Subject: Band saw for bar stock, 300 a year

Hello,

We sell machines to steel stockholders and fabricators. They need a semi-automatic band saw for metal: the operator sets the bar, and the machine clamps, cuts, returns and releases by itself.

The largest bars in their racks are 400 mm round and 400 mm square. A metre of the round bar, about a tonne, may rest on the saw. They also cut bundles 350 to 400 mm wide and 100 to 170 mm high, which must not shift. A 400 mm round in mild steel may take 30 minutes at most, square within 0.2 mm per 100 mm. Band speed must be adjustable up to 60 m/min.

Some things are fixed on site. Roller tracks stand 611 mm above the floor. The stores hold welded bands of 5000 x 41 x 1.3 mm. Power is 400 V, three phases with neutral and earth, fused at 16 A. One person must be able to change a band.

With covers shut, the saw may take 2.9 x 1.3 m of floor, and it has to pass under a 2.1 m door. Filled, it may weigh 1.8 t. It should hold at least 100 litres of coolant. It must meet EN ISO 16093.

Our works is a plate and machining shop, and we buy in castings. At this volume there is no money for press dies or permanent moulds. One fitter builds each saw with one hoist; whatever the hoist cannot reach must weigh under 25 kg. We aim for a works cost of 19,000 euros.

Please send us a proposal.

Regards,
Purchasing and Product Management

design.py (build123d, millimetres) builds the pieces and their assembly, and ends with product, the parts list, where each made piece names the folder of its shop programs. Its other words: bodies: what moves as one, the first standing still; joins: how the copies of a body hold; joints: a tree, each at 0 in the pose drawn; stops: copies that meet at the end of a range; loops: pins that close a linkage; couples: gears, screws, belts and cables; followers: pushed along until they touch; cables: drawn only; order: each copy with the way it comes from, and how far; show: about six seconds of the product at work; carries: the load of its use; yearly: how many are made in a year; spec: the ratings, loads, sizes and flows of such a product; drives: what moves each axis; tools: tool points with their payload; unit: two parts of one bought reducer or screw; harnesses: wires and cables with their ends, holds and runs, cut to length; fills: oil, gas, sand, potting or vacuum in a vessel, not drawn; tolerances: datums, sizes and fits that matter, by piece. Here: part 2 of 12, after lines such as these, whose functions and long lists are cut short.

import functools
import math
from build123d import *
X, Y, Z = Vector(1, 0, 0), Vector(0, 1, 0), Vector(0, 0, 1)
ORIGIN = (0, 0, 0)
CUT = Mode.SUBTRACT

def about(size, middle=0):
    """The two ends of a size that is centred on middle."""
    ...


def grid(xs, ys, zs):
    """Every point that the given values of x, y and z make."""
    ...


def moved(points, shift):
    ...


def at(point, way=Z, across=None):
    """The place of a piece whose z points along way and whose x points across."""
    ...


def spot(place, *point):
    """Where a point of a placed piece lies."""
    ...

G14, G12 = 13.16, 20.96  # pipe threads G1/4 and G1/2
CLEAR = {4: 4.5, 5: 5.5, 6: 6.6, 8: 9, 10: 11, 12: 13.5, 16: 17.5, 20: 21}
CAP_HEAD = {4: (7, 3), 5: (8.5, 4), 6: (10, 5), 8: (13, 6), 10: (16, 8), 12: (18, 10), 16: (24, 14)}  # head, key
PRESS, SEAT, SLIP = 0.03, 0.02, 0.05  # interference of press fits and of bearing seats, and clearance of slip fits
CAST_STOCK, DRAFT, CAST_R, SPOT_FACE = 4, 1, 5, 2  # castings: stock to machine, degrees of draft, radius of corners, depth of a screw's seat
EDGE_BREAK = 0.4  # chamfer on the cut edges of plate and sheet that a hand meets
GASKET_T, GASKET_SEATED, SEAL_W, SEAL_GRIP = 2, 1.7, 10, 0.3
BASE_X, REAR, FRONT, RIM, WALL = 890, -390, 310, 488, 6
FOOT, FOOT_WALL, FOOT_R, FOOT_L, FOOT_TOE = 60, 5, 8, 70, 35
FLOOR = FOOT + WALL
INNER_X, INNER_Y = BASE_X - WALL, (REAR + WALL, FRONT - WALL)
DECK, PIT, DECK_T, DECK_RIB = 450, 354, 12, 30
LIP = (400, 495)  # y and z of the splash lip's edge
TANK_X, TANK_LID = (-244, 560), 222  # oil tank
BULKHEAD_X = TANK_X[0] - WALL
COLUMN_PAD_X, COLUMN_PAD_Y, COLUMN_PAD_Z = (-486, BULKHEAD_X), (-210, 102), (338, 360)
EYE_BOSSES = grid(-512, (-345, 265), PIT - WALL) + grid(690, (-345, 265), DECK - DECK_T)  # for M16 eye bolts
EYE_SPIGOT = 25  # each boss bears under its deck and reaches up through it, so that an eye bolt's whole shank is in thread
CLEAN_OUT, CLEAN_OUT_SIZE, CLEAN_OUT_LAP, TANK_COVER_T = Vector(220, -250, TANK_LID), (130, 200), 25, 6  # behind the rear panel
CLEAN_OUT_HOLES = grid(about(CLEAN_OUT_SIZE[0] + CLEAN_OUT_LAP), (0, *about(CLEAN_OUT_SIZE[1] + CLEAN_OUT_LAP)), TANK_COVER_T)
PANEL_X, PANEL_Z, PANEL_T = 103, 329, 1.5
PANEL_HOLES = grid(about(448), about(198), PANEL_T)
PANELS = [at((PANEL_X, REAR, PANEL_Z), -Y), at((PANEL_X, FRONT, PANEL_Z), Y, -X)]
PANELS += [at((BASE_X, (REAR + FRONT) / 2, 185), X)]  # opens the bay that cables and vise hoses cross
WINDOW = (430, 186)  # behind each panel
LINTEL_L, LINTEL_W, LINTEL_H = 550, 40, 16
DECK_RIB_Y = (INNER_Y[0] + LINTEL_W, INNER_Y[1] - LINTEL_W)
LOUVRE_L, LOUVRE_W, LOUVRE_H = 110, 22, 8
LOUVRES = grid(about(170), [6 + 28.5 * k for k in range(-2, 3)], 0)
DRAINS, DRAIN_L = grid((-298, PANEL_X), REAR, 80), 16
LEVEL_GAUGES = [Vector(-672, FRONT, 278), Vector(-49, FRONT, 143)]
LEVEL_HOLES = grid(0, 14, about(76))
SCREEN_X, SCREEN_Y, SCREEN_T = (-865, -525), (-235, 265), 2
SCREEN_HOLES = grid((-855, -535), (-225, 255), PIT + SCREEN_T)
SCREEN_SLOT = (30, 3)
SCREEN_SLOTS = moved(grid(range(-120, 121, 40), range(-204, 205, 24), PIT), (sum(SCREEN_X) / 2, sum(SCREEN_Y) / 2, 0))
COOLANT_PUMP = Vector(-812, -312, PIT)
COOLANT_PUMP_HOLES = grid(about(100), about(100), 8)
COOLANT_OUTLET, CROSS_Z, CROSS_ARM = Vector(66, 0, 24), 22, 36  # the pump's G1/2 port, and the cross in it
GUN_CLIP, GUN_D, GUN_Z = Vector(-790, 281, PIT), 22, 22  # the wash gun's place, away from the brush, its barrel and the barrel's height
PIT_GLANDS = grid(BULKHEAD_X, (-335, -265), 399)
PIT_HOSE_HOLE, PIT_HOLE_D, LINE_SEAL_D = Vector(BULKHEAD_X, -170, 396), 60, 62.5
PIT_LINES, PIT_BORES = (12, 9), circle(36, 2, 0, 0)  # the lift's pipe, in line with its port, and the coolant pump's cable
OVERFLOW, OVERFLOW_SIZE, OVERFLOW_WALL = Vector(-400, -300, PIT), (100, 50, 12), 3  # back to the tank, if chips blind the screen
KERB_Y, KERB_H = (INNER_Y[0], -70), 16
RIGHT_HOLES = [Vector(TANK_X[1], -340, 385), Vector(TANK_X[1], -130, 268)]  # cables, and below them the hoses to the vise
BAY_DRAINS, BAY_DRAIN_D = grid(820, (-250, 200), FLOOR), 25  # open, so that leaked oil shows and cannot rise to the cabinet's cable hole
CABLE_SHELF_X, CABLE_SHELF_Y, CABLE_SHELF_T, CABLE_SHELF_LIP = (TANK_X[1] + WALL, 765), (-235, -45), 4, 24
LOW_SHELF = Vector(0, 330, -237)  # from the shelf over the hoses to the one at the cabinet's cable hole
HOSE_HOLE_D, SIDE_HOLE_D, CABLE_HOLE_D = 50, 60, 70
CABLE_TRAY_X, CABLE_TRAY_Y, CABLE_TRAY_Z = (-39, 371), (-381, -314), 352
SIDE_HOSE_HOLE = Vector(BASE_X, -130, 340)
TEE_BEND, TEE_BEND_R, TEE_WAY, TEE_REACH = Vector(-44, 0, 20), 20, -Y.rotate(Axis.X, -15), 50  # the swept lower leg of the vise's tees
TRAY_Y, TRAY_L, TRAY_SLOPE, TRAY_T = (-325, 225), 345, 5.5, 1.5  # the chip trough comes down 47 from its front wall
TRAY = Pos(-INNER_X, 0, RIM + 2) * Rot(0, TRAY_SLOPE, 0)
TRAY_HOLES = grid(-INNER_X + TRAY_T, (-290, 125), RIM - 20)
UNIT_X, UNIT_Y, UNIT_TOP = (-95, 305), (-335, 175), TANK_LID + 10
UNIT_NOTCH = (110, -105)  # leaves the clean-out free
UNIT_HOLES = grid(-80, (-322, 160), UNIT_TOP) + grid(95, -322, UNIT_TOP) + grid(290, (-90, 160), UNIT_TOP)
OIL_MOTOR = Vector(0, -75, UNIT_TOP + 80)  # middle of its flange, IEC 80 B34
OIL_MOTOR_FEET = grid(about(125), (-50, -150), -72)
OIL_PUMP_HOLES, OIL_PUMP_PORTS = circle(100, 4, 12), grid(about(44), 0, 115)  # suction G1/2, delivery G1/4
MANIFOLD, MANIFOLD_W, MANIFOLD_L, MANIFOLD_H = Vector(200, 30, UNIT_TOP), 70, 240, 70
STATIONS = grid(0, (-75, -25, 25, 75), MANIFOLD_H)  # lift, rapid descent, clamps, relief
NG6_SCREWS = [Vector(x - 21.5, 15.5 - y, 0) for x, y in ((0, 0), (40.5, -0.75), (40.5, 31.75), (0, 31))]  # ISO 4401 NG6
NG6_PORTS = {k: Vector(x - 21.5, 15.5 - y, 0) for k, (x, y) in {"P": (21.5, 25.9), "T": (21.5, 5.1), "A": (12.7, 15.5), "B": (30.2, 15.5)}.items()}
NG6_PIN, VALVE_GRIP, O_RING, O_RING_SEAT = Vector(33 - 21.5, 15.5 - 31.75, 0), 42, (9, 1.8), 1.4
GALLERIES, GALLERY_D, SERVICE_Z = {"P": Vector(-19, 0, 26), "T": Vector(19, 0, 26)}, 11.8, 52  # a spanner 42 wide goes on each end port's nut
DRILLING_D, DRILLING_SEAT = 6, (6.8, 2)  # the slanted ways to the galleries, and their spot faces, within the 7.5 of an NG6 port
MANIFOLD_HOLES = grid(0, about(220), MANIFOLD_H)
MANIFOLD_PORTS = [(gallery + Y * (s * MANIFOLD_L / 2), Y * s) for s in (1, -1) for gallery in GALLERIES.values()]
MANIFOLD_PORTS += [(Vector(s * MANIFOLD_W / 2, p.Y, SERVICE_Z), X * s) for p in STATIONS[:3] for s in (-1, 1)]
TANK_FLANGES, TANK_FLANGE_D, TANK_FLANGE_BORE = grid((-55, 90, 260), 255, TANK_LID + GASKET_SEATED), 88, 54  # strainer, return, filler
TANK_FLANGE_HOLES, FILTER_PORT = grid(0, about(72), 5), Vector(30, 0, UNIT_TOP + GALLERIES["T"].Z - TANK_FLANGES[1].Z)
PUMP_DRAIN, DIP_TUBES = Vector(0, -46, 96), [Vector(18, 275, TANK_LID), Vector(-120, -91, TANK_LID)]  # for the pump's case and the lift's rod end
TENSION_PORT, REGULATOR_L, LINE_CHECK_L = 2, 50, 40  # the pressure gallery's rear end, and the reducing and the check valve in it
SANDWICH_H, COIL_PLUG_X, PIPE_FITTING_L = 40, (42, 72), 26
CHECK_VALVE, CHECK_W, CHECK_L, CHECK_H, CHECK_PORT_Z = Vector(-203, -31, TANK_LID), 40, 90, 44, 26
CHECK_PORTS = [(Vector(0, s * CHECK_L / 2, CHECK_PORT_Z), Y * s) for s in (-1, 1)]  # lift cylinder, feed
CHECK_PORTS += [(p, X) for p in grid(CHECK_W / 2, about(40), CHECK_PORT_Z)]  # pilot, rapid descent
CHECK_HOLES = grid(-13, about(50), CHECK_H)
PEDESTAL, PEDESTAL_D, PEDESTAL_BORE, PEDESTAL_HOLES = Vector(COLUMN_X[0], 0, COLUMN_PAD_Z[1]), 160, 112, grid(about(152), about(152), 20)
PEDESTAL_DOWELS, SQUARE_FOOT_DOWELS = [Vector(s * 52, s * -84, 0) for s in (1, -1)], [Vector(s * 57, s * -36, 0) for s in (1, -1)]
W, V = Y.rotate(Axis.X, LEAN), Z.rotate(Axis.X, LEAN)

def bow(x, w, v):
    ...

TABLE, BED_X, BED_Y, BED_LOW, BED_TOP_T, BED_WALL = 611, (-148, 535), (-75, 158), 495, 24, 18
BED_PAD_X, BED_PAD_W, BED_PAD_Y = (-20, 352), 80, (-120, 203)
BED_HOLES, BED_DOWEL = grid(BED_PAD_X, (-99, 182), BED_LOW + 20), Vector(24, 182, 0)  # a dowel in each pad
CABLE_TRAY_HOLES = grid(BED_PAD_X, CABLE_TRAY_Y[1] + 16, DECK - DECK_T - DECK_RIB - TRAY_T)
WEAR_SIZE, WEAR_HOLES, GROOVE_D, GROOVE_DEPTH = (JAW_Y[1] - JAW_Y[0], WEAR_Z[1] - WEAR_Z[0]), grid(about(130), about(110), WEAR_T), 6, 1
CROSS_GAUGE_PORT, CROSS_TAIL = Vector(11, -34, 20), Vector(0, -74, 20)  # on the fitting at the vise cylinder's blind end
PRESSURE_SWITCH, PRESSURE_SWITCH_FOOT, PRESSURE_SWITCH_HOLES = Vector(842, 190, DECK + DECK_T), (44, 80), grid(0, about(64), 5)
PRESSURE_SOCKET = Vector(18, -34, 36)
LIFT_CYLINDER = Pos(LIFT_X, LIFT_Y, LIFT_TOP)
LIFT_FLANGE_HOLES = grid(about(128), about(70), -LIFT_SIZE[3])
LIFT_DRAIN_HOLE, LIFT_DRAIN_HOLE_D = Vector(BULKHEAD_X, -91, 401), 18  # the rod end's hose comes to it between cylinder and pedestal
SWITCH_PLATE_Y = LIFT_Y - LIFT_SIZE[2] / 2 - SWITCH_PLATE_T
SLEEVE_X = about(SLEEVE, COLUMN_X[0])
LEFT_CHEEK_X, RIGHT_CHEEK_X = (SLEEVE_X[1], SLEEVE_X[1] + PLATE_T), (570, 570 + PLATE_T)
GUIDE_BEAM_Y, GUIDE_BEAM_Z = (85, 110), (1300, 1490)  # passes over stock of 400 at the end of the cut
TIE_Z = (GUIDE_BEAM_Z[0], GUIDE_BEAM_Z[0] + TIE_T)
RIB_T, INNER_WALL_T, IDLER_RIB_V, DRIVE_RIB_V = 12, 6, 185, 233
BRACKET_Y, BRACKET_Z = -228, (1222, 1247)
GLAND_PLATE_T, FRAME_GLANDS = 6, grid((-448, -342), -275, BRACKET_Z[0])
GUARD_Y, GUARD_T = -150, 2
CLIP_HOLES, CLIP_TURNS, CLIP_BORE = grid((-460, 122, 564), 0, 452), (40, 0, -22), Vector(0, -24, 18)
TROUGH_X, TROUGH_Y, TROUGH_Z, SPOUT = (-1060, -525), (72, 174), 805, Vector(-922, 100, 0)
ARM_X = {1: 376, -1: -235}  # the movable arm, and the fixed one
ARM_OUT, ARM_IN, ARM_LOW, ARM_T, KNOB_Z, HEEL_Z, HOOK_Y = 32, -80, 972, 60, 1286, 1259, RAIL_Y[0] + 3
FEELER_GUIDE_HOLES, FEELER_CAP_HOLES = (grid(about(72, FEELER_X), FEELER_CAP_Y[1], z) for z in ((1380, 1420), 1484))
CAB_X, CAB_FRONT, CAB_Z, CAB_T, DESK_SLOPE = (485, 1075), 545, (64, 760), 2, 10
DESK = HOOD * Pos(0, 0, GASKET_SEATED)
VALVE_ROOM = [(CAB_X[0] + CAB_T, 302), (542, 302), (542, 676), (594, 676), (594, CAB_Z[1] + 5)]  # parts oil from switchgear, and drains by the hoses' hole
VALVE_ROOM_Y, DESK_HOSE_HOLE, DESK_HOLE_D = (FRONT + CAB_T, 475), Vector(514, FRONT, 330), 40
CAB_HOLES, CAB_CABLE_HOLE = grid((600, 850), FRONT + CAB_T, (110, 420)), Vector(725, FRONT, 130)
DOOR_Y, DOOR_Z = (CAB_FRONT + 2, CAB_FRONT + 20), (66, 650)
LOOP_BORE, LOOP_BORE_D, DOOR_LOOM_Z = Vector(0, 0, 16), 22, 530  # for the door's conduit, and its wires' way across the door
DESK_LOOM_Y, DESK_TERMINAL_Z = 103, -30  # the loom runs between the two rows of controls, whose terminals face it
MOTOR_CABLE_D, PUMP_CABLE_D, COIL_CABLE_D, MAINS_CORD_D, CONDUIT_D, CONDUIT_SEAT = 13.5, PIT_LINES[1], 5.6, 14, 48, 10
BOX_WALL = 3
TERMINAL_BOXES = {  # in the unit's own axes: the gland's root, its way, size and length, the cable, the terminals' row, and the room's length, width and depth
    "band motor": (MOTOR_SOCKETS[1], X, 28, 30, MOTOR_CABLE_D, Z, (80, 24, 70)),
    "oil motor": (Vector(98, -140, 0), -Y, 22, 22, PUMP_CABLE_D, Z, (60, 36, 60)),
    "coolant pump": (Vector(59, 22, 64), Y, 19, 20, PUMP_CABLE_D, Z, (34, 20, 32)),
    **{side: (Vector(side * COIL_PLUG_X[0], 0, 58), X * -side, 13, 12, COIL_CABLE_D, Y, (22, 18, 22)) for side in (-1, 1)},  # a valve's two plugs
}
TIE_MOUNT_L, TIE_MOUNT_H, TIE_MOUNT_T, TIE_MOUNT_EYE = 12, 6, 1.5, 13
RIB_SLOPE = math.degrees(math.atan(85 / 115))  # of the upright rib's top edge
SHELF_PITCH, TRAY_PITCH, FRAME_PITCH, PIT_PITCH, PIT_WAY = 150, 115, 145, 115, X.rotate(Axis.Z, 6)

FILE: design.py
TIE_MOUNTS = {  # the piece that carries it, the place and normal of its face, and the way of the cables
    "bay wall": ("Right wall", (INNER_X, -20, 335), -X, Y),
    "rim": ("Right wall", (BASE_X, -88, 430), X, Z),
    **{f"pit {k + 1}": ("Pit deck", Vector(-390, -226, PIT) - PIT_WAY * (k * PIT_PITCH), Z, PIT_WAY) for k in range(3)},
    "deck": ("Deck", (MANIFOLD.X, -150, DECK - DECK_T), -Z, Y),
    "deck rib": ("Deck rib-2", (BED_PAD_X[1], -245, DECK - DECK_T - DECK_RIB), -Z, X),
    "gusset": ("Short gusset", (-400, BRACKET_Y, 1290), -Y, X),
    "loop": ("Gland plate", (-315, -315, BRACKET_Z[0] + GLAND_PLATE_T / 2), -Y, -Z.rotate(Axis.Y, -20)),
    "throat": ("Tie plate", (-205, -125, TIE_Z[0]), -Z, Y),
    "beam 1": ("Guide beam", (-205, GUIDE_BEAM_Y[0], 1385), -Y, Z),
    "beam 2": ("Guide beam", (-70, GUIDE_BEAM_Y[0], 1465), -Y, X),
    **{f"cheek {k}": ("Left cheek", (LEFT_CHEEK_X[1], 62, z), X, -Z) for k, z in enumerate((1210, 1070), 1)},
    "sleeve": ("Sleeve end-1", (SLEEVE_X[1], 62, 930), X, -Z),
    **{f"plate {k + 1}": ("Back plate", bow(SLEEVE_X[0] - 12, 0, 125 - k * FRAME_PITCH), -W, -V) for k in range(3)},
    **{f"trough {k + 1}": ("Chip trough", (-565 - k * FRAME_PITCH, TROUGH_Y[0] - GUARD_T, TROUGH_Z + 12), -Y, -X) for k in range(4)},
    "gear 1": ("Back plate", bow(-985, 0, -160), -W, V.rotate(Axis(ORIGIN, W), 25)),
    "gear 2": ("Back plate", bow(-950, 0, -20), -W, -V),
    "spine end": ("Back plate", bow(722, 0, 240), -W, -V.rotate(Axis(ORIGIN, W), -10)),
    "idler rib": ("Idler rib", bow(712, -100, IDLER_RIB_V - RIB_T / 2), -W, -V),
    "hoses 1": ("Back plate", bow(CLIP_HOLES[1].X, 0, 396), -W, -X),
    "hoses 2": ("Upright rib", bow(sum(RIGHT_CHEEK_X) / 2, -23.5, 388.5), -W.rotate(Axis.X, -RIB_SLOPE), X.rotate(Axis(ORIGIN, W.rotate(Axis.X, -RIB_SLOPE)), 25)),
    "hoses 3": ("Idler rib", bow(736, -100, IDLER_RIB_V - RIB_T / 2), -W, V.rotate(Axis(ORIGIN, W), -15)),
    "arm": ("Fixed arm", (ARM_X[-1] - ARM_IN - 0.2, 143, 1234), X.rotate(Axis.Z, -DRAFT), -Y.rotate(Axis.Z, -DRAFT)),
    "feeler cap": ("Feeler cap", FEELER_GUIDE_HOLES[0] + X * TIE_MOUNT_EYE, Y, Z),
    **{f"floor {k}": ("Cabinet floor", (*p, CAB_Z[0] + CAB_T), Z, X) for k, p in enumerate(((820, 345), (950, 345), (850, 378)), 1)},
    "back wall": ("Cabinet shell", (780, FRONT + CAB_T, 125), Y, -Z),
    "side wall": ("Cabinet shell", (CAB_X[1] - CAB_T, 365, 145), -X, Z),
    **{f"partition {k}": ("Valve partition", (VALVE_ROOM[1][0], VALVE_ROOM_Y[1] - 10, z), X, -Z) for k, z in enumerate((580, 490), 1)},
    **{f"door {k}": ("Cabinet door", (x, DOOR_Y[1] - CAB_T, DOOR_LOOM_Z), -Y, -X) for k, x in enumerate((930, 800, 670), 1)},
    **{f"desk {k}": ("Control panel", spot(DESK, x, DESK_LOOM_Y, 0), -Plane(DESK).z_dir, -X) for k, x in enumerate((-136, 18, 160), 1)},
}
SHELF_LANES, TRAY_LANES = {"signal": 709, "power": 741}, {"signal": -363, "power": -333}
TRAY_TIE_X, TRAY_LIP, TRAY_LIP_REACH = 325, 10, 6
SHELF_TIES, SWITCH_TAB = about(SHELF_PITCH, sum(CABLE_SHELF_Y) / 2)[::-1], Vector(-314, SWITCH_PLATE_Y, 788)
TIE_SLOT, TIE_SLOT_GAP, THIN_SLOT_GAP = (5, 5), 20, 12  # the cables lie on the web between two slots, clear of their edges
TIE_SLOTS = {  # likewise, where the tie goes through two slots in the piece itself
    **{f"{lane} shelf {k}": ("Cable shelf-2", Vector(x, y, CABLE_TRAY_Z) + LOW_SHELF, Z, Y) for lane, x in SHELF_LANES.items() for k, y in enumerate(SHELF_TIES, 1)},
    **{f"{lane} shelf {k}": ("Cable shelf-1", (x, y, CABLE_TRAY_Z), Z, Y) for lane, x in SHELF_LANES.items() for k, y in enumerate(SHELF_TIES, 3)},
    **{f"{lane} tray {k + 1}": ("Cable tray-1", (TRAY_TIE_X - k * TRAY_PITCH, y, CABLE_TRAY_Z + TRAY_T), Z, X) for lane, y in TRAY_LANES.items() for k in range(4)},
    **{f"tray wall {k + 1}": ("Cable tray-1", (TRAY_TIE_X - 20 - k * TRAY_PITCH, CABLE_TRAY_Y[1], CABLE_TRAY_Z + 22), Y, X) for k in range(2)},
    "under tray": ("Cable tray-1", (45, TRAY_LANES["power"], CABLE_TRAY_Z), -Z, X),
    "switch plate": ("Switch plate-1", SWITCH_TAB, -Y, Z.rotate(Axis.Y, -8)),
}


# ---------------------------------------------------------------- features, used inside BuildPart


def block(x, y, z, mode=Mode.ADD):
    with Locations((min(x), min(y), min(z))):
        Box(*(abs(b - a) for a, b in (x, y, z)), align=Align.MIN, mode=mode)


def rods(d, starts, way, length, mode=Mode.ADD):
    with Locations(*[at(p, way) for p in starts]):
        Cylinder(d / 2, length, align=(Align.CENTER, Align.CENTER, Align.MIN), mode=mode)


def rod(d, start, way, length):
    rods(d, [start], way, length)


def holes(d, starts, way, depth):
    rods(d, starts, way, depth, CUT)


def hole(d, start, way, depth):
    rods(d, [start], way, depth, CUT)


def counterbores(m, starts, way, depth):
    """Clearance holes that sink a cap screw's head level with the face."""
    holes(CLEAR[m], starts, way, depth)
    holes(CAP_HEAD[m][0] + 2, starts, way, m)


def countersinks(m, starts, way, depth):
    holes(CLEAR[m], starts, way, depth)
    with Locations(*[at(p, way) for p in starts]):
        Cone(1.12 * m, m / 2, 0.62 * m, align=(Align.CENTER, Align.CENTER, Align.MIN), mode=CUT)


def hexagons(flats, starts, way, length, mode=Mode.ADD):
    with BuildSketch(*[Plane(at(p, way)) for p in starts]) as section:
        RegularPolygon(flats / 2, 6, major_radius=False)
    extrude(section.sketch, length, dir=way, mode=mode)


def prism(axis, corners, span, mode=Mode.ADD):
    """An outline extruded along "x" (corners y, z), "y" (x, z) or "z" (x, y). A corner's third number is its radius."""
    plane, way = {"x": (Plane.YZ, X), "y": (Plane.XZ, Y), "z": (Plane.XY, Z)}[axis]
    with BuildSketch(Plane(way * span[0], plane.x_dir, plane.z_dir)) as outline:
        Polygon(*[c[:2] for c in corners], align=None)
        for u, v, radius in (c for c in corners if len(c) == 3):
            fillet(outline.vertices().sort_by_distance((u, v, 0))[0], radius)
    extrude(outline.sketch, span[1] - span[0], dir=way, mode=mode)


def oblong(u, v, *radius):
    """A rectangle, with round corners if a radius is given."""
    return [(u[0], v[0], *radius), (u[1], v[0], *radius), (u[1], v[1], *radius), (u[0], v[1], *radius)]


def octagon(size, cut):
    """A square with its corners cut off."""
    a, b = size / 2, size / 2 - cut
    return [(a, -b), (a, b), (b, a), (-b, a), (-a, b), (-a, -b), (-b, -a), (b, -a)]


def drafted(axis, corners, span, edge=0, angle=DRAFT):
    """A body that leaves the sand: the outline at span[0] narrows toward span[1], where edge rounds it."""
    way = {"x": X, "y": Y, "z": Z}[axis]
    parting = Plane(way * span[0], z_dir=way * (span[1] - span[0]))
    pull = Axis(parting.origin, parting.z_dir)
    with BuildPart() as p:
        prism(axis, corners, sorted(span))
        draft([f for f in p.faces() if abs(f.normal_at().dot(way)) < 0.5], parting, angle)
        if edge:
            fillet(p.faces().sort_by(pull)[-1].edges(), edge)
    return p.part


def bosses(d, starts, way, length):
    """Round bosses with draft, d across at the parting."""
    with Locations(*[at(p, way) for p in starts]):
        Cone(d / 2, d / 2 - length * math.tan(math.radians(DRAFT)), length, align=(Align.CENTER, Align.CENTER, Align.MIN))


def round_core(d, span):
    """An upright core through a casting's stock, with a taper print at each end."""
    low, high, r = span[0] - CAST_STOCK, span[1] + CAST_STOCK, d / 2
    with BuildPart() as p:
        turned([(0, low - 40), (r - 5, low - 40), (r, low), (r, high), (r - 5, high + 30), (0, high + 30)])
    return p.part


def inside_corners(part):
    """The edges at which two faces meet in a hollow corner."""
    sides, found = {}, []
    for face in part.faces():
        for edge in face.edges():
            sides.setdefault(edge, []).append(face)
    for edge, faces in sides.items():
        a, b = (face.normal_at(edge @ 0.5) for face in (faces[0], faces[-1]))
        if a.dot(b) < 0.9 and part.is_inside(edge @ 0.5 + (a - b).normalized() * 0.2):
            found.append(edge)
    return found


def face_off(way, level):
    """Machines away what lies beyond a level on one of the axes."""
    split(bisect_by=Plane(way * (level * sum(way)), z_dir=way), keep=Keep.BOTTOM)


def outer_edges(part, way):
    """The outline of the face that lies furthest toward way."""
    return part.faces().sort_by(Axis(ORIGIN, way))[-1].outer_wire().edges()


def spot_faced(m, seats, way, depth):
    """Clearance holes in a casting, each under a flat seat for the screw's head."""
    holes(CLEAR[m], seats, way, depth)
    holes(CAP_HEAD[m][0] + 4, seats, -way, 14)


def ball_grooves(ends):
    """Grooves of a ball mill, whose centre runs between each pair of points."""
    for a, b in ends:
        length, r = (b - a).length, GROOVE_D / 2
        with BuildSketch(Plane((a + b) / 2, b - a, Z.cross(b - a))) as section:
            SlotCenterToCenter(length, GROOVE_D)
            Rectangle(length + GROOVE_D, r, align=(Align.CENTER, Align.MIN), mode=Mode.INTERSECT)
        revolve(section.sketch, Axis(a, b - a), mode=CUT)


def slots(width, length, places, depth):
    """Slots along x of each place, length between their centres."""
    with BuildSketch(*[Plane(p) for p in places]) as outline:
        SlotCenterToCenter(length, width)
    extrude(outline.sketch, depth, mode=CUT)


def tie_slots(copy, depth, gap=TIE_SLOT_GAP):
    """Two slots for each cable tie that goes through a piece."""
    places = [at(*place) for host, *place in TIE_SLOTS.values() if host == copy]
    slots(*TIE_SLOT, [place * Pos(0, y, -depth) for place in places for y in about(gap)], depth)


def terminal_box(name):
    """A bought unit's cable gland, and the room behind it, which ends at the terminal block."""
    root, way, size, length, d, row, room = TERMINAL_BOXES[name]
    rod(size, root, way, length)
    hole(d, root - way * BOX_WALL, way, length + BOX_WALL)
    with Locations(at(root - way * BOX_WALL, way, row)):
        Box(*room, align=(Align.CENTER, Align.CENTER, Align.MAX), mode=CUT)  # its lid is one with the unit


def turned(profile, mode=Mode.ADD):
    """A profile of (radius, z) revolved about z."""
    with BuildSketch(Plane.XZ) as section:
        Polygon(*profile, align=None)
    revolve(section.sketch, Axis.Z, mode=mode)


def stepped(start, *steps, bore=0, lead=0.0):
    """A shaft or ring along z: each step is a diameter and the z at which it ends; lead chamfers both ends."""
    profile, z = [], start
    for d, end in steps:
        profile, z = profile + [(d / 2, z), (d / 2, end)], end
    if lead:
        first, last = profile[0][0], profile[-1][0]
        profile = [(first - lead, start), (first, start + lead), *profile[1:-1], (last, z - lead), (last - lead, z)]
    turned([(bore / 2, start), *profile, (bore / 2, z)])


def ring(bore, outside, height):
    with BuildPart() as p:
        stepped(0, (outside, height), bore=bore)
    return p.part


def turn_at(path, k):
    """The directions in which a path reaches and leaves its corner k."""
    legs = [(Vector(b[:2]) - Vector(a[:2])).normalized() for a, b in zip(path, path[1:])]
    return legs[max(k - 1, 0)], legs[min(k, len(legs) - 1)]


def beside(path, gap):
    """The path that runs gap to the left of this one."""
    out = []
    for k, corner in enumerate(path):
        a, b = turn_at(path, k)
        p = Vector(corner[:2]) + Z.cross(a + b) * (gap / (1 + a.dot(b)))
        out.append((p.X, p.Y, *(r - gap * math.copysign(1, a.cross(b).Z) for r in corner[2:])))
    return out


def bent(path, t):
    """The path with a bend radius at each corner, for a sheet t thick on its left."""
    out = list(path)
    for k in range(1, len(path) - 1):
        a, b = turn_at(path, k)
        out[k] = (*path[k], 2 * t if a.cross(b).Z > 0 else t)[:3]
    return out


def folded(axis, path, t, span):
    """A folded sheet on the left of the path, with an inside radius of one thickness."""
    face = bent(path, t)
    prism(axis, face + beside(face, t)[::-1], span)


def keyway(width, floor, span):
    """A round-ended key seat on the +x side of a shaft along z."""
    slots(width, span[1] - span[0] - width, [at((floor, 0, sum(span) / 2), X, Z)], width)


def star_grip(d, lobes, place, height):
    with BuildSketch(Plane(place)) as outline:
        Circle(d / 2)
        with PolarLocations(0.56 * d, lobes):
            Circle(0.2 * d, mode=CUT)
    extrude(outline.sketch, height)


# ---------------------------------------------------------------- base


def make_base_floor():
    with BuildPart() as p:
        block(about(2 * INNER_X), INNER_Y, (FOOT, FLOOR))
        holes(BAY_DRAIN_D, BAY_DRAINS, -Z, WALL)
    return p.part


def service_window(place):
    """The opening behind a louvred panel, and its four tapped holes."""
    with BuildSketch(Plane(place)) as opening:
        RectangleRounded(*WINDOW, 10)
    extrude(opening.sketch, -WALL, mode=CUT)
    holes(6, [spot(place, h) for h in PANEL_HOLES], -Plane(place).z_dir, 2 * WALL)


def make_rear_wall():
    with BuildPart() as p:
        block(about(2 * BASE_X), (REAR, INNER_Y[0]), (FOOT, RIM))
        chamfer([*outer_edges(p.part, -Y), outer_edges(p.part, Y).sort_by(Axis.Z)[-1]], EDGE_BREAK)
        service_window(PANELS[0])
        holes(18, DRAINS, Y, WALL)
    return p.part


def make_front_wall():
    with BuildPart() as p:
        prism("y", [(-BASE_X, FOOT), (BASE_X, FOOT), (BASE_X, RIM), (CAB_X[0], RIM), (CAB_X[0], DECK), (-BASE_X, DECK)], (INNER_Y[1], FRONT))
        chamfer([e for e in outer_edges(p.part, Y) if abs(e.center().Z - DECK) > 1], EDGE_BREAK)  # all but the splash lip's seam
        service_window(PANELS[1])
        holes(CLEAR[10], [g + h for g in LEVEL_GAUGES for h in LEVEL_HOLES], -Y, 30)
        holes(6, CAB_HOLES, -Y, 2 * WALL)
        hole(CABLE_HOLE_D, CAB_CABLE_HOLE, -Y, WALL)
        hole(DESK_HOLE_D, DESK_HOSE_HOLE, -Y, WALL)
    return p.part


def make_left_wall():
    with BuildPart() as p:
        ear = [(INNER_Y[1], DECK), (FRONT, DECK), LIP, (FRONT, RIM)]
        prism("x", [(INNER_Y[0], FOOT), (INNER_Y[1], FOOT), *ear, (INNER_Y[0], RIM)], (-BASE_X, -INNER_X))
        chamfer([e for way in (X, -X) for e in outer_edges(p.part, way) if e.center().Z > DECK + 1], EDGE_BREAK)
        holes(6, TRAY_HOLES, -X, 2 * WALL)
    return p.part


def make_right_wall():
    with BuildPart() as p:
        block((INNER_X, BASE_X), INNER_Y, (FOOT, RIM))
        chamfer(outer_edges(p.part, Z).filter_by(Axis.Y), EDGE_BREAK)
        service_window(PANELS[2])
        hole(SIDE_HOLE_D, SIDE_HOSE_HOLE, -X, WALL)
    return p.part


def make_splash_lip():
    with BuildPart() as p:
        folded("x", [(FRONT, DECK), LIP], 3, (-INNER_X, CAB_X[0] - 1))
        chamfer(outer_edges(p.part, Y).filter_by(Axis.X), EDGE_BREAK)
    return p.part


def make_bulkhead():
    """Parts the coolant tank from the oil tank; lines pass above both, in sealed glands."""
    with BuildPart() as p:
        block((BULKHEAD_X, TANK_X[0]), INNER_Y, (FLOOR, DECK - DECK_T))
        holes(50.5, PIT_GLANDS, X, WALL)
        hole(PIT_HOLE_D, PIT_HOSE_HOLE, X, WALL)
        hole(LIFT_DRAIN_HOLE_D, LIFT_DRAIN_HOLE, X, WALL)
    return p.part


def make_right_bulkhead():
    with BuildPart() as p:
        block((TANK_X[1], TANK_X[1] + WALL), INNER_Y, (FLOOR, DECK - DECK_T))
        hole(CABLE_HOLE_D, RIGHT_HOLES[0], X, WALL)
        hole(HOSE_HOLE_D, RIGHT_HOLES[1], X, WALL)
    return p.part


def make_cable_shelf():
    """One takes the cables' pull at the cabinet, the other carries them over the vise's hoses; the edges that they cross are turned down."""
    (rear, front), top, low = CABLE_SHELF_Y, CABLE_TRAY_Z, CABLE_TRAY_Z - CABLE_SHELF_LIP
    with BuildPart() as p:
        folded("x", [(front, low), (front, top), (rear, top), (rear, low)], CABLE_SHELF_T, CABLE_SHELF_X)
        tie_slots("Cable shelf-1", CABLE_SHELF_T)
    return p.part


def make_tie_mount():
    """The cables lie along x on its bridge, and the tie passes under it."""
    half, h, t = TIE_MOUNT_L / 2, TIE_MOUNT_H, TIE_MOUNT_T
    with BuildPart() as p:
        prism("z", oblong(about(TIE_MOUNT_L), (-TIE_MOUNT_EYE - 7, 7), 2), (0, t))
        prism("y", [(-half, 0), (-half, h, 2), (half, h, 2), (half, 0)], about(8))
        block(about(TIE_MOUNT_L - 2 * t), about(8), (0, h - t), CUT)
        hole(CLEAR[6], -Y * TIE_MOUNT_EYE, Z, t)
    return p.part


def make_tank_baffle():
    """Props the lid over the middle feet, and sends the returning oil round by the rear wall."""
    top = TANK_LID - WALL
    with BuildPart() as p:
        block(about(WALL), INNER_Y, (FLOOR, top))
        prism("x", oblong((-290, -170), (FOOT - 20, FLOOR + 60), 15), about(WALL), CUT)
        prism("x", oblong((190, 230), about(30, top), 10), about(WALL), CUT)  # lets air through to the breather
    return p.part


def clean_out(lap, middle=Vector()):
    """The oil tank's hand hole, or an outline that laps over it."""
    return oblong(*(about(side + 2 * lap, m) for side, m in zip(CLEAN_OUT_SIZE, middle)), 12)


def make_tank_lid():
    with BuildPart() as p:
        block(TANK_X, INNER_Y, (TANK_LID - WALL, TANK_LID))
        holes(CLEAR[8], UNIT_HOLES, -Z, 20)
        holes(TANK_FLANGE_BORE, TANK_FLANGES, -Z, 20)
        prism("z", clean_out(0, CLEAN_OUT), (TANK_LID - WALL, TANK_LID), CUT)
        holes(6, [c + h for c in TANK_FLANGES for h in TANK_FLANGE_HOLES] + moved(CLEAN_OUT_HOLES, CLEAN_OUT), -Z, 20)
        holes(5, moved(CHECK_HOLES, CHECK_VALVE), -Z, CHECK_H + WALL)
        holes(G14, DIP_TUBES, -Z, WALL)
    return p.part


def make_lid_boss():
    """Welded all round under the lid, so that its thread lets nothing through."""
    with BuildPart() as p:
        stepped(-24, (22, 0), lead=1)
        hole(8, ORIGIN, -Z, 17)
    return p.part


def make_eye_boss():
    with BuildPart() as p:
        stepped(-30, (40, 0), (EYE_SPIGOT - 0.3, DECK_T), lead=1)
        hole(16, Z * DECK_T, -Z, 34)
    return p.part


def make_eye_plug():
    """Keeps chips out of a lifting point."""
    with BuildPart() as p:
        stepped(-WALL, (16 + SEAL_GRIP, 0), (22, 1.5))
    return p.part


def make_tank_cover():
    with BuildPart() as p:
        prism("z", clean_out(CLEAN_OUT_LAP), (0, TANK_COVER_T))
        holes(CLEAR[6], CLEAN_OUT_HOLES, -Z, TANK_COVER_T)
    return p.part


def make_cover_gasket():
    with BuildPart() as p:
        prism("z", clean_out(CLEAN_OUT_LAP), (0, GASKET_T))
        prism("z", clean_out(0), (0, GASKET_T), CUT)
        holes(CLEAR[6], CLEAN_OUT_HOLES, -Z, TANK_COVER_T)
    return p.part


def make_flange_gasket():
    with BuildPart() as p:
        stepped(0, (TANK_FLANGE_D, GASKET_T), bore=TANK_FLANGE_BORE)
        holes(CLEAR[6], TANK_FLANGE_HOLES, -Z, 5)
    return p.part


def make_deck():
    with BuildPart() as p:
        block((BULKHEAD_X, INNER_X), INNER_Y, (DECK - DECK_T, DECK))
        holes(EYE_SPIGOT, EYE_BOSSES[2:], Z, DECK_T)
    return p.part


def make_deck_kerb():
    """Leads the coolant that runs off the deck past the bulkhead's holes."""
    with BuildPart() as p:
        block(about(WALL), KERB_Y, (0, KERB_H))
    return p.part


def make_switch_pad():
    """Lifts the pressure switch out of the coolant, and keeps its screws out of the deck."""
    with BuildPart() as p:
        prism("z", oblong(*map(about, PRESSURE_SWITCH_FOOT), 5), (-DECK_T, 0))
        holes(6, PRESSURE_SWITCH_HOLES, -Z, 20)
    return p.part


def make_window_lintel():
    """Carries the deck ribs' ends over a service window; the panel's upper screws end in its holes."""
    with BuildPart() as p:
        block(about(LINTEL_L), (0, LINTEL_W), (DECK - DECK_T - LINTEL_H, DECK - DECK_T))
        holes(CLEAR[6], [(h.X, 0, PANEL_Z + h.Y) for h in PANEL_HOLES if h.Y > 0], Y, 6)
    return p.part


def make_deck_rib():
    with BuildPart() as p:
        block(about(DECK_RIB), DECK_RIB_Y, (-DECK_RIB, 0))
        hole(6, (0, CABLE_TRAY_HOLES[0].Y, -DECK_RIB), Z, 14)
    return p.part


def overflow_mouth(inset, radius):
    return oblong(*(about(side - 2 * inset, middle) for side, middle in zip(OVERFLOW_SIZE[:2], OVERFLOW)), radius)


def make_overflow_collar():
    span = (PIT, PIT + OVERFLOW_SIZE[2])
    with BuildPart() as p:
        prism("z", overflow_mouth(0, 2 * OVERFLOW_WALL), span)
        prism("z", overflow_mouth(OVERFLOW_WALL, OVERFLOW_WALL), span, CUT)
    return p.part


def make_pit_deck():
    span = (PIT - WALL, PIT)
    with BuildPart() as p:
        block((-INNER_X, BULKHEAD_X), INNER_Y, span)
        block(COLUMN_PAD_X, COLUMN_PAD_Y, span, CUT)
        prism("z", oblong((SCREEN_X[0] + 20, SCREEN_X[1] - 20), (SCREEN_Y[0] + 20, SCREEN_Y[1] - 20), 15), span, CUT)
        holes(6, [*SCREEN_HOLES, GUN_CLIP], -Z, 20)
        prism("z", overflow_mouth(OVERFLOW_WALL, OVERFLOW_WALL), span, CUT)
        hole(96, COOLANT_PUMP, -Z, WALL)
        holes(6, moved(COOLANT_PUMP_HOLES, COOLANT_PUMP), -Z, 30)
        holes(EYE_SPIGOT, EYE_BOSSES[:2], Z, WALL)
    return p.part


def make_column_pad():
    """Seats the pedestal and the lift cylinder; it is milled with the bed pads, after welding."""
    with BuildPart() as p:
        block(COLUMN_PAD_X, COLUMN_PAD_Y, COLUMN_PAD_Z)
        holes(12, moved(PEDESTAL_HOLES, PEDESTAL) + [spot(LIFT_CYLINDER, h) for h in LIFT_FLANGE_HOLES], -Z, 50)
        holes(8, moved(PEDESTAL_DOWELS, PEDESTAL), -Z, 30)
    return p.part


def make_pit_rib():
    """Carries the column pad together with the bulkhead, and is the coolant tank's baffle."""
    span = (COLUMN_PAD_X[0], COLUMN_PAD_X[0] + DECK_T)
    with BuildPart() as p:
        block(span, INNER_Y, (FLOOR, PIT - WALL))
        block(span, COLUMN_PAD_Y, COLUMN_PAD_Z, CUT)
        for y in ((-350, -225), (110, 270)):
            prism("x", oblong(y, (FLOOR - 30, 290), 25), span, CUT)
    return p.part

def make_bed_pad():
    with BuildPart() as p:
        block(about(BED_PAD_W), BED_PAD_Y, (0, BED_LOW - DECK))
        holes(12, [(0, h.Y, BED_LOW - DECK) for h in BED_HOLES[:2]], -Z, 34)
        hole(10, BED_DOWEL + Z * (BED_LOW - DECK), -Z, 24)
    return p.part


def make_foot():
    """Square tube, mitred so that its sole stands out for the anchor."""
    with BuildPart() as p:
        prism("y", oblong(about(FOOT), (0, FOOT), FOOT_R), (-FOOT_TOE, FOOT_L))
        prism("y", oblong(about(FOOT - 2 * FOOT_WALL), (FOOT_WALL, FOOT - FOOT_WALL), FOOT_R - FOOT_WALL), (-FOOT_TOE, FOOT_L), CUT)
        prism("x", [(-FOOT_TOE, 0), (0, FOOT), (-FOOT_TOE, FOOT)], about(FOOT), CUT)
        hole(18, (0, -14, 0), Z, FOOT_WALL)  # for an M16 anchor
    return p.part


def make_drain_socket():
    with BuildPart() as p:
        stepped(0, (32, DRAIN_L), bore=G12, lead=1)
    return p.part


def make_drain_plug():
    with BuildPart() as p:
        stepped(-12, (G12, 0), (26, 5))
        hexagons(10, [(0, 0, 5)], -Z, 7, CUT)
    return p.part


def louvre_hood():
    with BuildPart() as p:
        prism("x", [(-LOUVRE_W / 2, 0), (LOUVRE_W / 2, 0), (-LOUVRE_W / 2, LOUVRE_H)], about(LOUVRE_L))
        ridge = LOUVRE_L / 2 - LOUVRE_H
        prism("y", [(-LOUVRE_L / 2, 0), (LOUVRE_L / 2, 0), (ridge, LOUVRE_H), (-ridge, LOUVRE_H)], about(LOUVRE_W), Mode.INTERSECT)
    return p.part


def make_louvre_panel():
    hood = louvre_hood()
    with BuildPart() as p:
        block(about(470), about(220), (0, PANEL_T))
        chamfer(outer_edges(p.part, Z), EDGE_BREAK)
        with Locations(*moved(LOUVRES, Z * PANEL_T)):
            add(hood)
        with Locations(*LOUVRES):
            add(hood, mode=CUT)
        holes(CLEAR[6], PANEL_HOLES, -Z, PANEL_T)
    return p.part


def make_chip_screen():
    with BuildPart() as p:
        block(SCREEN_X, SCREEN_Y, (PIT, PIT + SCREEN_T))
        with Locations(*SCREEN_SLOTS):
            Box(*SCREEN_SLOT, 3 * SCREEN_T, mode=CUT)
        holes(CLEAR[6], SCREEN_HOLES, -Z, SCREEN_T)
    return p.part


def side_tray_as_folded():
    slope = math.radians(TRAY_SLOPE)
    with BuildPart() as p:
        folded("x", [(TRAY_Y[0], 50), (TRAY_Y[0], 0), (TRAY_Y[1], 0), (TRAY_Y[1], 50)], TRAY_T, (-TRAY_L, -8))
        prism("y", [(-TRAY_L, 5), (0, 5 + TRAY_L * math.tan(slope)), (0, 60), (-TRAY_L, 60)], TRAY_Y, CUT)
        folded("y", [(-8, 0), (0, 0), (36 * math.sin(slope), -36 * math.cos(slope))], TRAY_T, (TRAY_Y[0] + 5, TRAY_Y[1] - 5))
        holes(CLEAR[6], [spot(TRAY.inverse(), h + X) for h in TRAY_HOLES], -X.rotate(Axis.Y, -TRAY_SLOPE), 5)
    return p.part


def make_side_tray():
    """Leads drips from the drive housing back over the left wall."""
    with BuildPart() as p:
        add(side_tray_as_folded())
        rims = [e for e in p.edges() if e.length > TRAY_L / 2 and e.center().Z > 10]
        chamfer(rims + [e for e in outer_edges(p.part, -X) if e.length > TRAY_L], EDGE_BREAK)
    return p.part


def make_cable_tray():
    """Hangs from the deck ribs, and carries the cables along the rear wall; its floor is turned down where they leave it."""
    (rear, front), top, floor = CABLE_TRAY_Y, CABLE_TRAY_HOLES[0].Z, CABLE_TRAY_Z + TRAY_T
    left, right = CABLE_TRAY_X[0] - TRAY_LIP_REACH, CABLE_TRAY_X[1] + TRAY_LIP_REACH
    with BuildPart() as p:
        folded("x", [(rear, CABLE_TRAY_Z + 20), (rear, CABLE_TRAY_Z), (front, CABLE_TRAY_Z), (front, top), (front + 28, top)], TRAY_T, CABLE_TRAY_X)
        folded("y", [(right, floor - TRAY_LIP), (right, floor), (left, floor), (left, floor - TRAY_LIP)], TRAY_T, (rear + 5, front - 5))
        holes(CLEAR[6], CABLE_TRAY_HOLES, Z, TRAY_T)
        tie_slots("Cable tray-1", TRAY_T)
    return p.part


def grommet(d, grip):
    """For a hole d across in a wall from z = 0 to grip."""
    with BuildPart() as p:
        stepped(-3, (d + 8, 0), (d, grip), (d + 8, grip + 3), bore=d - 6, lead=1.5)
    return p.part


def make_hose_grommet():
    return grommet(HOSE_HOLE_D, WALL)


def make_line_seal():
    """Grips each line, and keeps the pit's coolant out of the power unit's bay."""
    with BuildPart() as p:
        stepped(-3, (PIT_HOLE_D + 8, 0), (LINE_SEAL_D, WALL), (PIT_HOLE_D + 8, WALL + 3), lead=1.5)
        for d, bore in zip(PIT_LINES, PIT_BORES):
            hole(d, bore - Z * 3, Z, WALL + 6)
    return p.part


def make_drain_grommet():
    """Pressed in from the pit, it seals round the hose from the lift's rod end."""
    with BuildPart() as p:
        stepped(-3, (LIFT_DRAIN_HOLE_D + 8, 0), (LIFT_DRAIN_HOLE_D + 1.2, WALL + 3), bore=12, lead=1)
    return p.part


def make_desk_grommet():
    return grommet(DESK_HOLE_D, WALL + CAB_T)


def make_side_grommet():
    return grommet(SIDE_HOLE_D, WALL)


def make_cable_grommet():
    return grommet(CABLE_HOLE_D, WALL)


def make_cabinet_grommet():
    return grommet(CABLE_HOLE_D, WALL + CAB_T)


def make_level_gauge():
    with BuildPart() as p:
        prism("y", oblong(about(32), about(108), 12), (0, 14))
        prism("y", oblong(about(14), about(48), 5), (11, 14), CUT)
        holes(CLEAR[10], LEVEL_HOLES, -Y, 14)
        hole(6, LEVEL_HOLES[0] - Y * 8, Z, LEVEL_HOLES[1].Z - LEVEL_HOLES[0].Z)
    return p.part


def make_gauge_nut():
    with BuildPart() as p:
        hexagons(17, [ORIGIN], Z, 8)
        hole(10, ORIGIN, Z, 8)
    return p.part


def make_level_gauge_bolt():
    """Hollow: the tank reaches the gauge through it."""
    with BuildPart() as p:
        add(make_fastener("ISO4017 M10x30"))
        hole(4, (0, 0, -30), Z, 24)
        hole(3, (0, -5, -8), Y, 10)
    return p.part


# ---------------------------------------------------------------- pumps and valves


def make_coolant_pump():
    with BuildPart() as p:
        stepped(-270, (90, -225), (50, 0), (94, 96), (80, 102))
        prism("z", oblong(about(124), about(124), 12), (0, 8))
        rod(30, COOLANT_OUTLET, -X, 26)
        block((40, 72), about(44), (44, 85))
        terminal_box("coolant pump")
        hole(G12, COOLANT_OUTLET, -X, 15)
        holes(CLEAR[6], COOLANT_PUMP_HOLES, -Z, 8)
    return p.part


def make_coolant_cross():
    """Straight on to the guides; sideways to the brush and the wash gun."""
    with BuildPart() as p:
        stepped(-12, (G12, 0), (20, CROSS_Z + 10), (12, CROSS_Z + CROSS_ARM))
        hexagons(24, [ORIGIN], Z, 8)
        rod(9, (-CROSS_ARM, 0, CROSS_Z), X, 2 * CROSS_ARM)
        hole(9, (0, 0, -12), Z, 12 + CROSS_Z + CROSS_ARM)
        hole(6, (-CROSS_ARM, 0, CROSS_Z), X, 2 * CROSS_ARM)
    return p.part


def make_wash_gun():
    """Lies on its side, with the nozzle toward +x."""
    with BuildPart() as p:
        rod(GUN_D, (-50, 0, 0), X, 90)
        rod(12, (40, 0, 0), X, 45)
        prism("z", [(-48, 0), (-22, 0), (-42, -95, 6), (-68, -95, 6)], about(18))
        prism("z", [(-19, 0), (-13, 0), (-19, -80, 2), (-24, -80, 2)], about(10))
        rod(9, (-55, -95, 0), -Y, 22)
    return p.part


def make_gun_clip():
    with BuildPart() as p:
        prism("x", oblong(about(18), (0, GUN_Z), 2), about(14))
        rod(GUN_D + 3, (-7, 0, GUN_Z), X, 14)
        block(about(14), about(15), (1.5, GUN_Z), CUT)
        block(about(14), about(GUN_D - 4), (GUN_Z, GUN_Z + GUN_D), CUT)
        hole(GUN_D, (-7, 0, GUN_Z), X, 14)
        hole(CLEAR[6], ORIGIN, Z, 2)
    return p.part


def make_pump_plate():
    (left, right), (rear, front), (x, y) = UNIT_X, UNIT_Y, UNIT_NOTCH
    with BuildPart() as p:
        prism("z", [(*corner, 8) for corner in ((left, rear), (x, rear), (x, y), (right, y), (right, front), (left, front))], (TANK_LID, UNIT_TOP))
        holes(CLEAR[8], UNIT_HOLES, -Z, UNIT_TOP - TANK_LID)
        holes(8, moved(OIL_MOTOR_FEET, OIL_MOTOR) + moved(MANIFOLD_HOLES, MANIFOLD), -Z, 80)
    return p.part


def make_oil_motor():
    with BuildPart() as p:
        rod(120, ORIGIN, -Y, 16)
        rod(146, (0, -16, 0), -Y, 160)
        rod(156, (0, -176, 0), -Y, 58)
        for side in (1, -1):
            block((side * 30, side * 76), (-165, -35), (-80, OIL_MOTOR_FEET[0].Z))
            block((side * 30, side * 46), (-165, -35), (-80, -50))
        block((60, 120), (-140, -50), about(84))
        terminal_box("oil motor")
        hole(25.1, ORIGIN, -Y, 170)
        hole(70.2, (0, -40, 0), -Y, 100)
        holes(10, OIL_MOTOR_FEET, -Z, 10)
        holes(6, [(h.X, 0, h.Y) for h in OIL_PUMP_HOLES], -Y, 14)
    return p.part


def make_oil_motor_shaft():
    with BuildPart() as p:
        stepped(-168, (25, -139.9), (69, -40.1), (25, -1), (19 - PRESS, 40), lead=1)
        block((6, 12), about(6), (4, 36))
    return p.part


def make_oil_pump_rotor():
    with BuildPart() as p:
        stepped(2, (32, 50.1), (60, 79.9), (20, 95))
        hole(19, ORIGIN, Z, 42)
        block((0, 12.3), about(6), (0, 42), CUT)
    return p.part


def make_oil_pump():
    with BuildPart() as p:
        stepped(0, (120, 12), (80, 45), (86, 115))
        rod(24, PUMP_DRAIN, Y, 12)
        hole(G14, PUMP_DRAIN, Y, 13)
        hole(6, PUMP_DRAIN, Y, -PUMP_DRAIN.Y)
        hole(32.1, ORIGIN, Z, 50)
        hole(60.2, (0, 0, 50), Z, 30)
        hole(20.1, ORIGIN, Z, 96)
        holes(CLEAR[6], OIL_PUMP_HOLES, -Z, 12)
        for port, thread, bore in zip(OIL_PUMP_PORTS, (G12, G14), (14, 7)):
            hole(thread, port, -Z, 15)
            hole(bore, port, -Z, 36)
    return p.part


def gallery_drillings():
    """From the P and the T port of each station to its gallery: the mouth, and the way to the gallery's axis."""
    return [(s + NG6_PORTS[port], gallery - Z * MANIFOLD_H) for port, gallery in GALLERIES.items() for s in STATIONS]


def make_manifold():
    """Four NG6 stations on a pressure and a tank gallery; A and B of three stations lead out at the sides."""
    with BuildPart() as p:
        block(about(MANIFOLD_W), about(MANIFOLD_L), (0, MANIFOLD_H))
        counterbores(8, MANIFOLD_HOLES, -Z, MANIFOLD_H)
        holes(5, [s + h for s in STATIONS for h in NG6_SCREWS], -Z, 12)
        holes(4, moved(STATIONS, NG6_PIN), -Z, 5)
        holes(GALLERY_D, moved(GALLERIES.values(), -Y * MANIFOLD_L / 2), Y, MANIFOLD_L)
        for mouth, down in gallery_drillings():
            way = down.normalized()
            hole(DRILLING_SEAT[0], mouth + way * DRILLING_SEAT[1], -way, 2 * DRILLING_SEAT[1])
            hole(DRILLING_D, mouth, way, down.length)
        for port, side in (("A", -1), ("B", 1)):
            mouths = moved(STATIONS[:3], NG6_PORTS[port])
            holes(7, mouths, -Z, MANIFOLD_H - SERVICE_Z + 4)
            holes(6, [(m.X, m.Y, SERVICE_Z) for m in mouths], X * side, MANIFOLD_W / 2)
        for mouth, way in MANIFOLD_PORTS:
            hole(G14, mouth, -way, 15)
    return p.part


def valve_body(height=VALVE_GRIP):
    """The ISO 4401 NG6 face, with its locating pin and a seat for an O-ring round each port."""
    block(about(68), about(46), (0, height))
    rod(3, NG6_PIN, -Z, 3)
    holes(CLEAR[5], NG6_SCREWS, Z, height)
    holes(6.5, NG6_PORTS.values(), Z, 10)
    holes(O_RING[0] + 2 * O_RING[1], NG6_PORTS.values(), Z, O_RING_SEAT)


def make_valve_o_ring():
    with BuildPart() as p:
        Torus(sum(O_RING) / 2, O_RING[1] / 2)
    return p.part


def make_solenoid_valve():
    with BuildPart() as p:
        valve_body()
        for side in (1, -1):
            rod(40, (side * 34, 0, 22), X * side, 66)
            block([side * x for x in COIL_PLUG_X], about(28), (36, 70))  # plug to EN 175301-803 A, with suppressor diode
            terminal_box(side)
    return p.part


def sandwich_valve(cartridge):
    """Lies under a solenoid valve; its screw and lock nut point along +x."""
    with BuildPart() as p:
        valve_body(SANDWICH_H)
        holes(6.5, NG6_PORTS.values(), Z, SANDWICH_H)
        hole(4, NG6_PIN + Z * SANDWICH_H, -Z, 5)
        hexagons(27, [(34, 0, SANDWICH_H / 2)], X, cartridge)
        hexagons(13, [(34 + cartridge, 0, SANDWICH_H / 2)], X, 6)
        rod(8, (34 + cartridge, 0, SANDWICH_H / 2), X, 20)
    return p.part


def make_throttle_valve():
    return sandwich_valve(20)


def make_reducing_valve():
    return sandwich_valve(44)


def make_relief_valve():
    with BuildPart() as p:
        valve_body()
        rod(30, (34, 0, 22), X, 55)
        rod(14, (0, 0, VALVE_GRIP), Z, 10)
        rod(42, (0, -9, 67), Y, 18)
    return p.part


def tank_flange():
    stepped(0, (TANK_FLANGE_D, 5))
    holes(CLEAR[6], TANK_FLANGE_HOLES, -Z, 5)


def make_suction_strainer():
    """Its element lies wholly under the level gauge's lowest mark."""
    with BuildPart() as p:
        tank_flange()
        stepped(-152, (50, -122), (22, 30))
        hole(14, (0, 0, 30), -Z, 182)
    return p.part


def make_filler_breather():
    with BuildPart() as p:
        tank_flange()
        stepped(-70, (48, 20), (58, 48), lead=3)
    return p.part


def make_return_filter():
    with BuildPart() as p:
        tank_flange()
        stepped(-125, (50, 48))
        hexagons(24, [Z * 48], Z, 8)
        rod(22, FILTER_PORT, -X, 10)
        hole(G14, FILTER_PORT, -X, 12)
        hole(9, FILTER_PORT, -X, FILTER_PORT.X)
        hole(12, Z * 40, -Z, 165)
    return p.part


def fitting_stud():
    """The G1/4 male end and hexagon of a fitting; on elbows, tees and valves it swivels."""
    rod(G14, ORIGIN, -Z, 10)
    hexagons(17, [ORIGIN], Z, 8)


def make_port_plug():
    with BuildPart() as p:
        fitting_stud()
    return p.part


def make_hose_nipple():
    with BuildPart() as p:
        fitting_stud()
        stepped(8, (12, 28), (17, 56))
        hexagons(17, [(0, 0, 12)], Z, 12)
        hole(7, (0, 0, -10), Z, 66)
    return p.part


def make_pipe_fitting():
    with BuildPart() as p:
        fitting_stud()
        stepped(8, (16, 12))
        hexagons(19, [(0, 0, 12)], Z, PIPE_FITTING_L - 12)
        hole(8, (0, 0, -10), Z, PIPE_FITTING_L + 10)
    return p.part


def make_dip_tube():
    """Ends under the oil's surface."""
    with BuildPart() as p:
        add(make_hose_nipple())
        stepped(-110, (10, -10), bore=7)
    return p.part


def line_valve(flats, length):
    rod(G14, ORIGIN, -Z, 10)
    hexagons(flats, [ORIGIN], Z, length)
    hole(G14, Z * length, -Z, 12)
    hole(6, Z * length, -Z, length + 10)


def make_tension_regulator():
    """Sets the band's tension, and keeps surges from it."""
    with BuildPart() as p:
        rod(20, Z * (REGULATOR_L / 2), Y, 50)
        rod(8, Z * (REGULATOR_L / 2), Y, 66)
        line_valve(24, REGULATOR_L)
    return p.part


def make_line_check_valve():
    """Keeps the band tight while the other cylinders draw oil."""
    with BuildPart() as p:
        line_valve(19, LINE_CHECK_L)
    return p.part


def make_suction_nipple():
    with BuildPart() as p:
        stepped(-12, (G12, 0), (20, 46))
        hexagons(27, [ORIGIN], Z, 10)
        hole(15, (0, 0, -12), Z, 58)
    return p.part


def make_hose_elbow():
    with BuildPart() as p:
        fitting_stud()
        block(about(15), about(15), (8, 28))
        rod(12, (0, 0, 20), X, 28)
        hexagons(17, [(11, 0, 20)], X, 12)
        rod(17, (28, 0, 20), X, 28)
        hole(7, (0, 0, -10), Z, 33)
        hole(6, (0, 0, 20), X, 56)
    return p.part


def make_hose_tee():
    """Its lower leg is swept toward the base's right wall."""
    start, end = TEE_BEND + X * TEE_BEND_R, TEE_BEND + TEE_WAY * TEE_BEND_R
    with BuildPart() as p:
        fitting_stud()
        block(about(15), about(15), (8, 28))
        rod(12, start, X, 90 - start.X)
        hexagons(17, grid((-22, 10, 48), 0, 20), X, 12)
        rod(17, (62, 0, 20), X, 28)
        with BuildSketch(Plane(start, z_dir=-X)) as tube:
            Circle(6)
            Circle(3, mode=CUT)
        revolve(tube.sketch, Axis(start + TEE_WAY * TEE_BEND_R, TEE_WAY.cross(X)), 90)
        rod(17, end, TEE_WAY, TEE_REACH - TEE_BEND_R)
        hole(7, (0, 0, -10), Z, 33)
        hole(6, start, X, 90 - start.X)
        hole(6, end, TEE_WAY, TEE_REACH)
    return p.part


def make_hose_cross():
    """A tee with a side arm for the vise's gauge and pressure switch."""
    with BuildPart() as p:
        add(make_hose_tee())
        block(about(22), (CROSS_GAUGE_PORT.Y - 12, -7), about(20, CROSS_TAIL.Z))
        rod(12, CROSS_TAIL, Y, 28)
        hole(G14, CROSS_GAUGE_PORT, -X, 12)
        hole(5, CROSS_TAIL, Y, -CROSS_TAIL.Y)
    return p.part


def make_vise_gauge():
    with BuildPart() as p:
        rod(G14, ORIGIN, -Z, 10)
        hexagons(14, [ORIGIN], Z, 14)
        rod(60, (-10, 0, 41), X, 22)
        rod(64, (-10, 0, 41), -X, 5)
        hole(56, (-15, 0, 41), X, 2)
    return p.part


def make_check_valve():
    with BuildPart() as p:
        block(about(CHECK_W), about(CHECK_L), (0, CHECK_H))
        holes(CLEAR[5], CHECK_HOLES, -Z, CHECK_H)
        for mouth, way in CHECK_PORTS:
            hole(G14, mouth, -way, 12)
    return p.part


def make_pressure_switch():
    with BuildPart() as p:
        prism("z", oblong(*map(about, PRESSURE_SWITCH_FOOT), 5), (0, 5))
        prism("y", oblong(about(70), (5, 52), 8), about(46))
        rod(17, (-35, 0, 28), -X, 30)
        rod(12, PRESSURE_SOCKET, Y, 12)  # M12 to IEC 61076-2-101
        holes(CLEAR[6], PRESSURE_SWITCH_HOLES, -Z, 5)
    return p.part


def make_conduit_gland():
    with BuildPart() as p:
        stepped(-14, (50, 0), (60, 10), (56, 44), bore=42, lead=1)
        hole(CONDUIT_D, Z * CONDUIT_SEAT, Z, 44)
        for z in (22, 29, 36):
            turned(oblong((26, 29), about(3, z)), CUT)
    return p.part


def make_gland_nut():
    with BuildPart() as p:
        hexagons(58, [ORIGIN], Z, 6)
        hole(50, ORIGIN, Z, 6)
    return p.part


# ---------------------------------------------------------------- cylinders: the rod leaves along +z from z = 0


def ports(size, rod_side=1):
    """The rod end's port, then the blind end's."""
    _, _, cap, length, head, _ = size
    return [Vector(rod_side * cap / 2, 0, -head / 2), Vector(cap / 2, 0, head / 2 - length)]
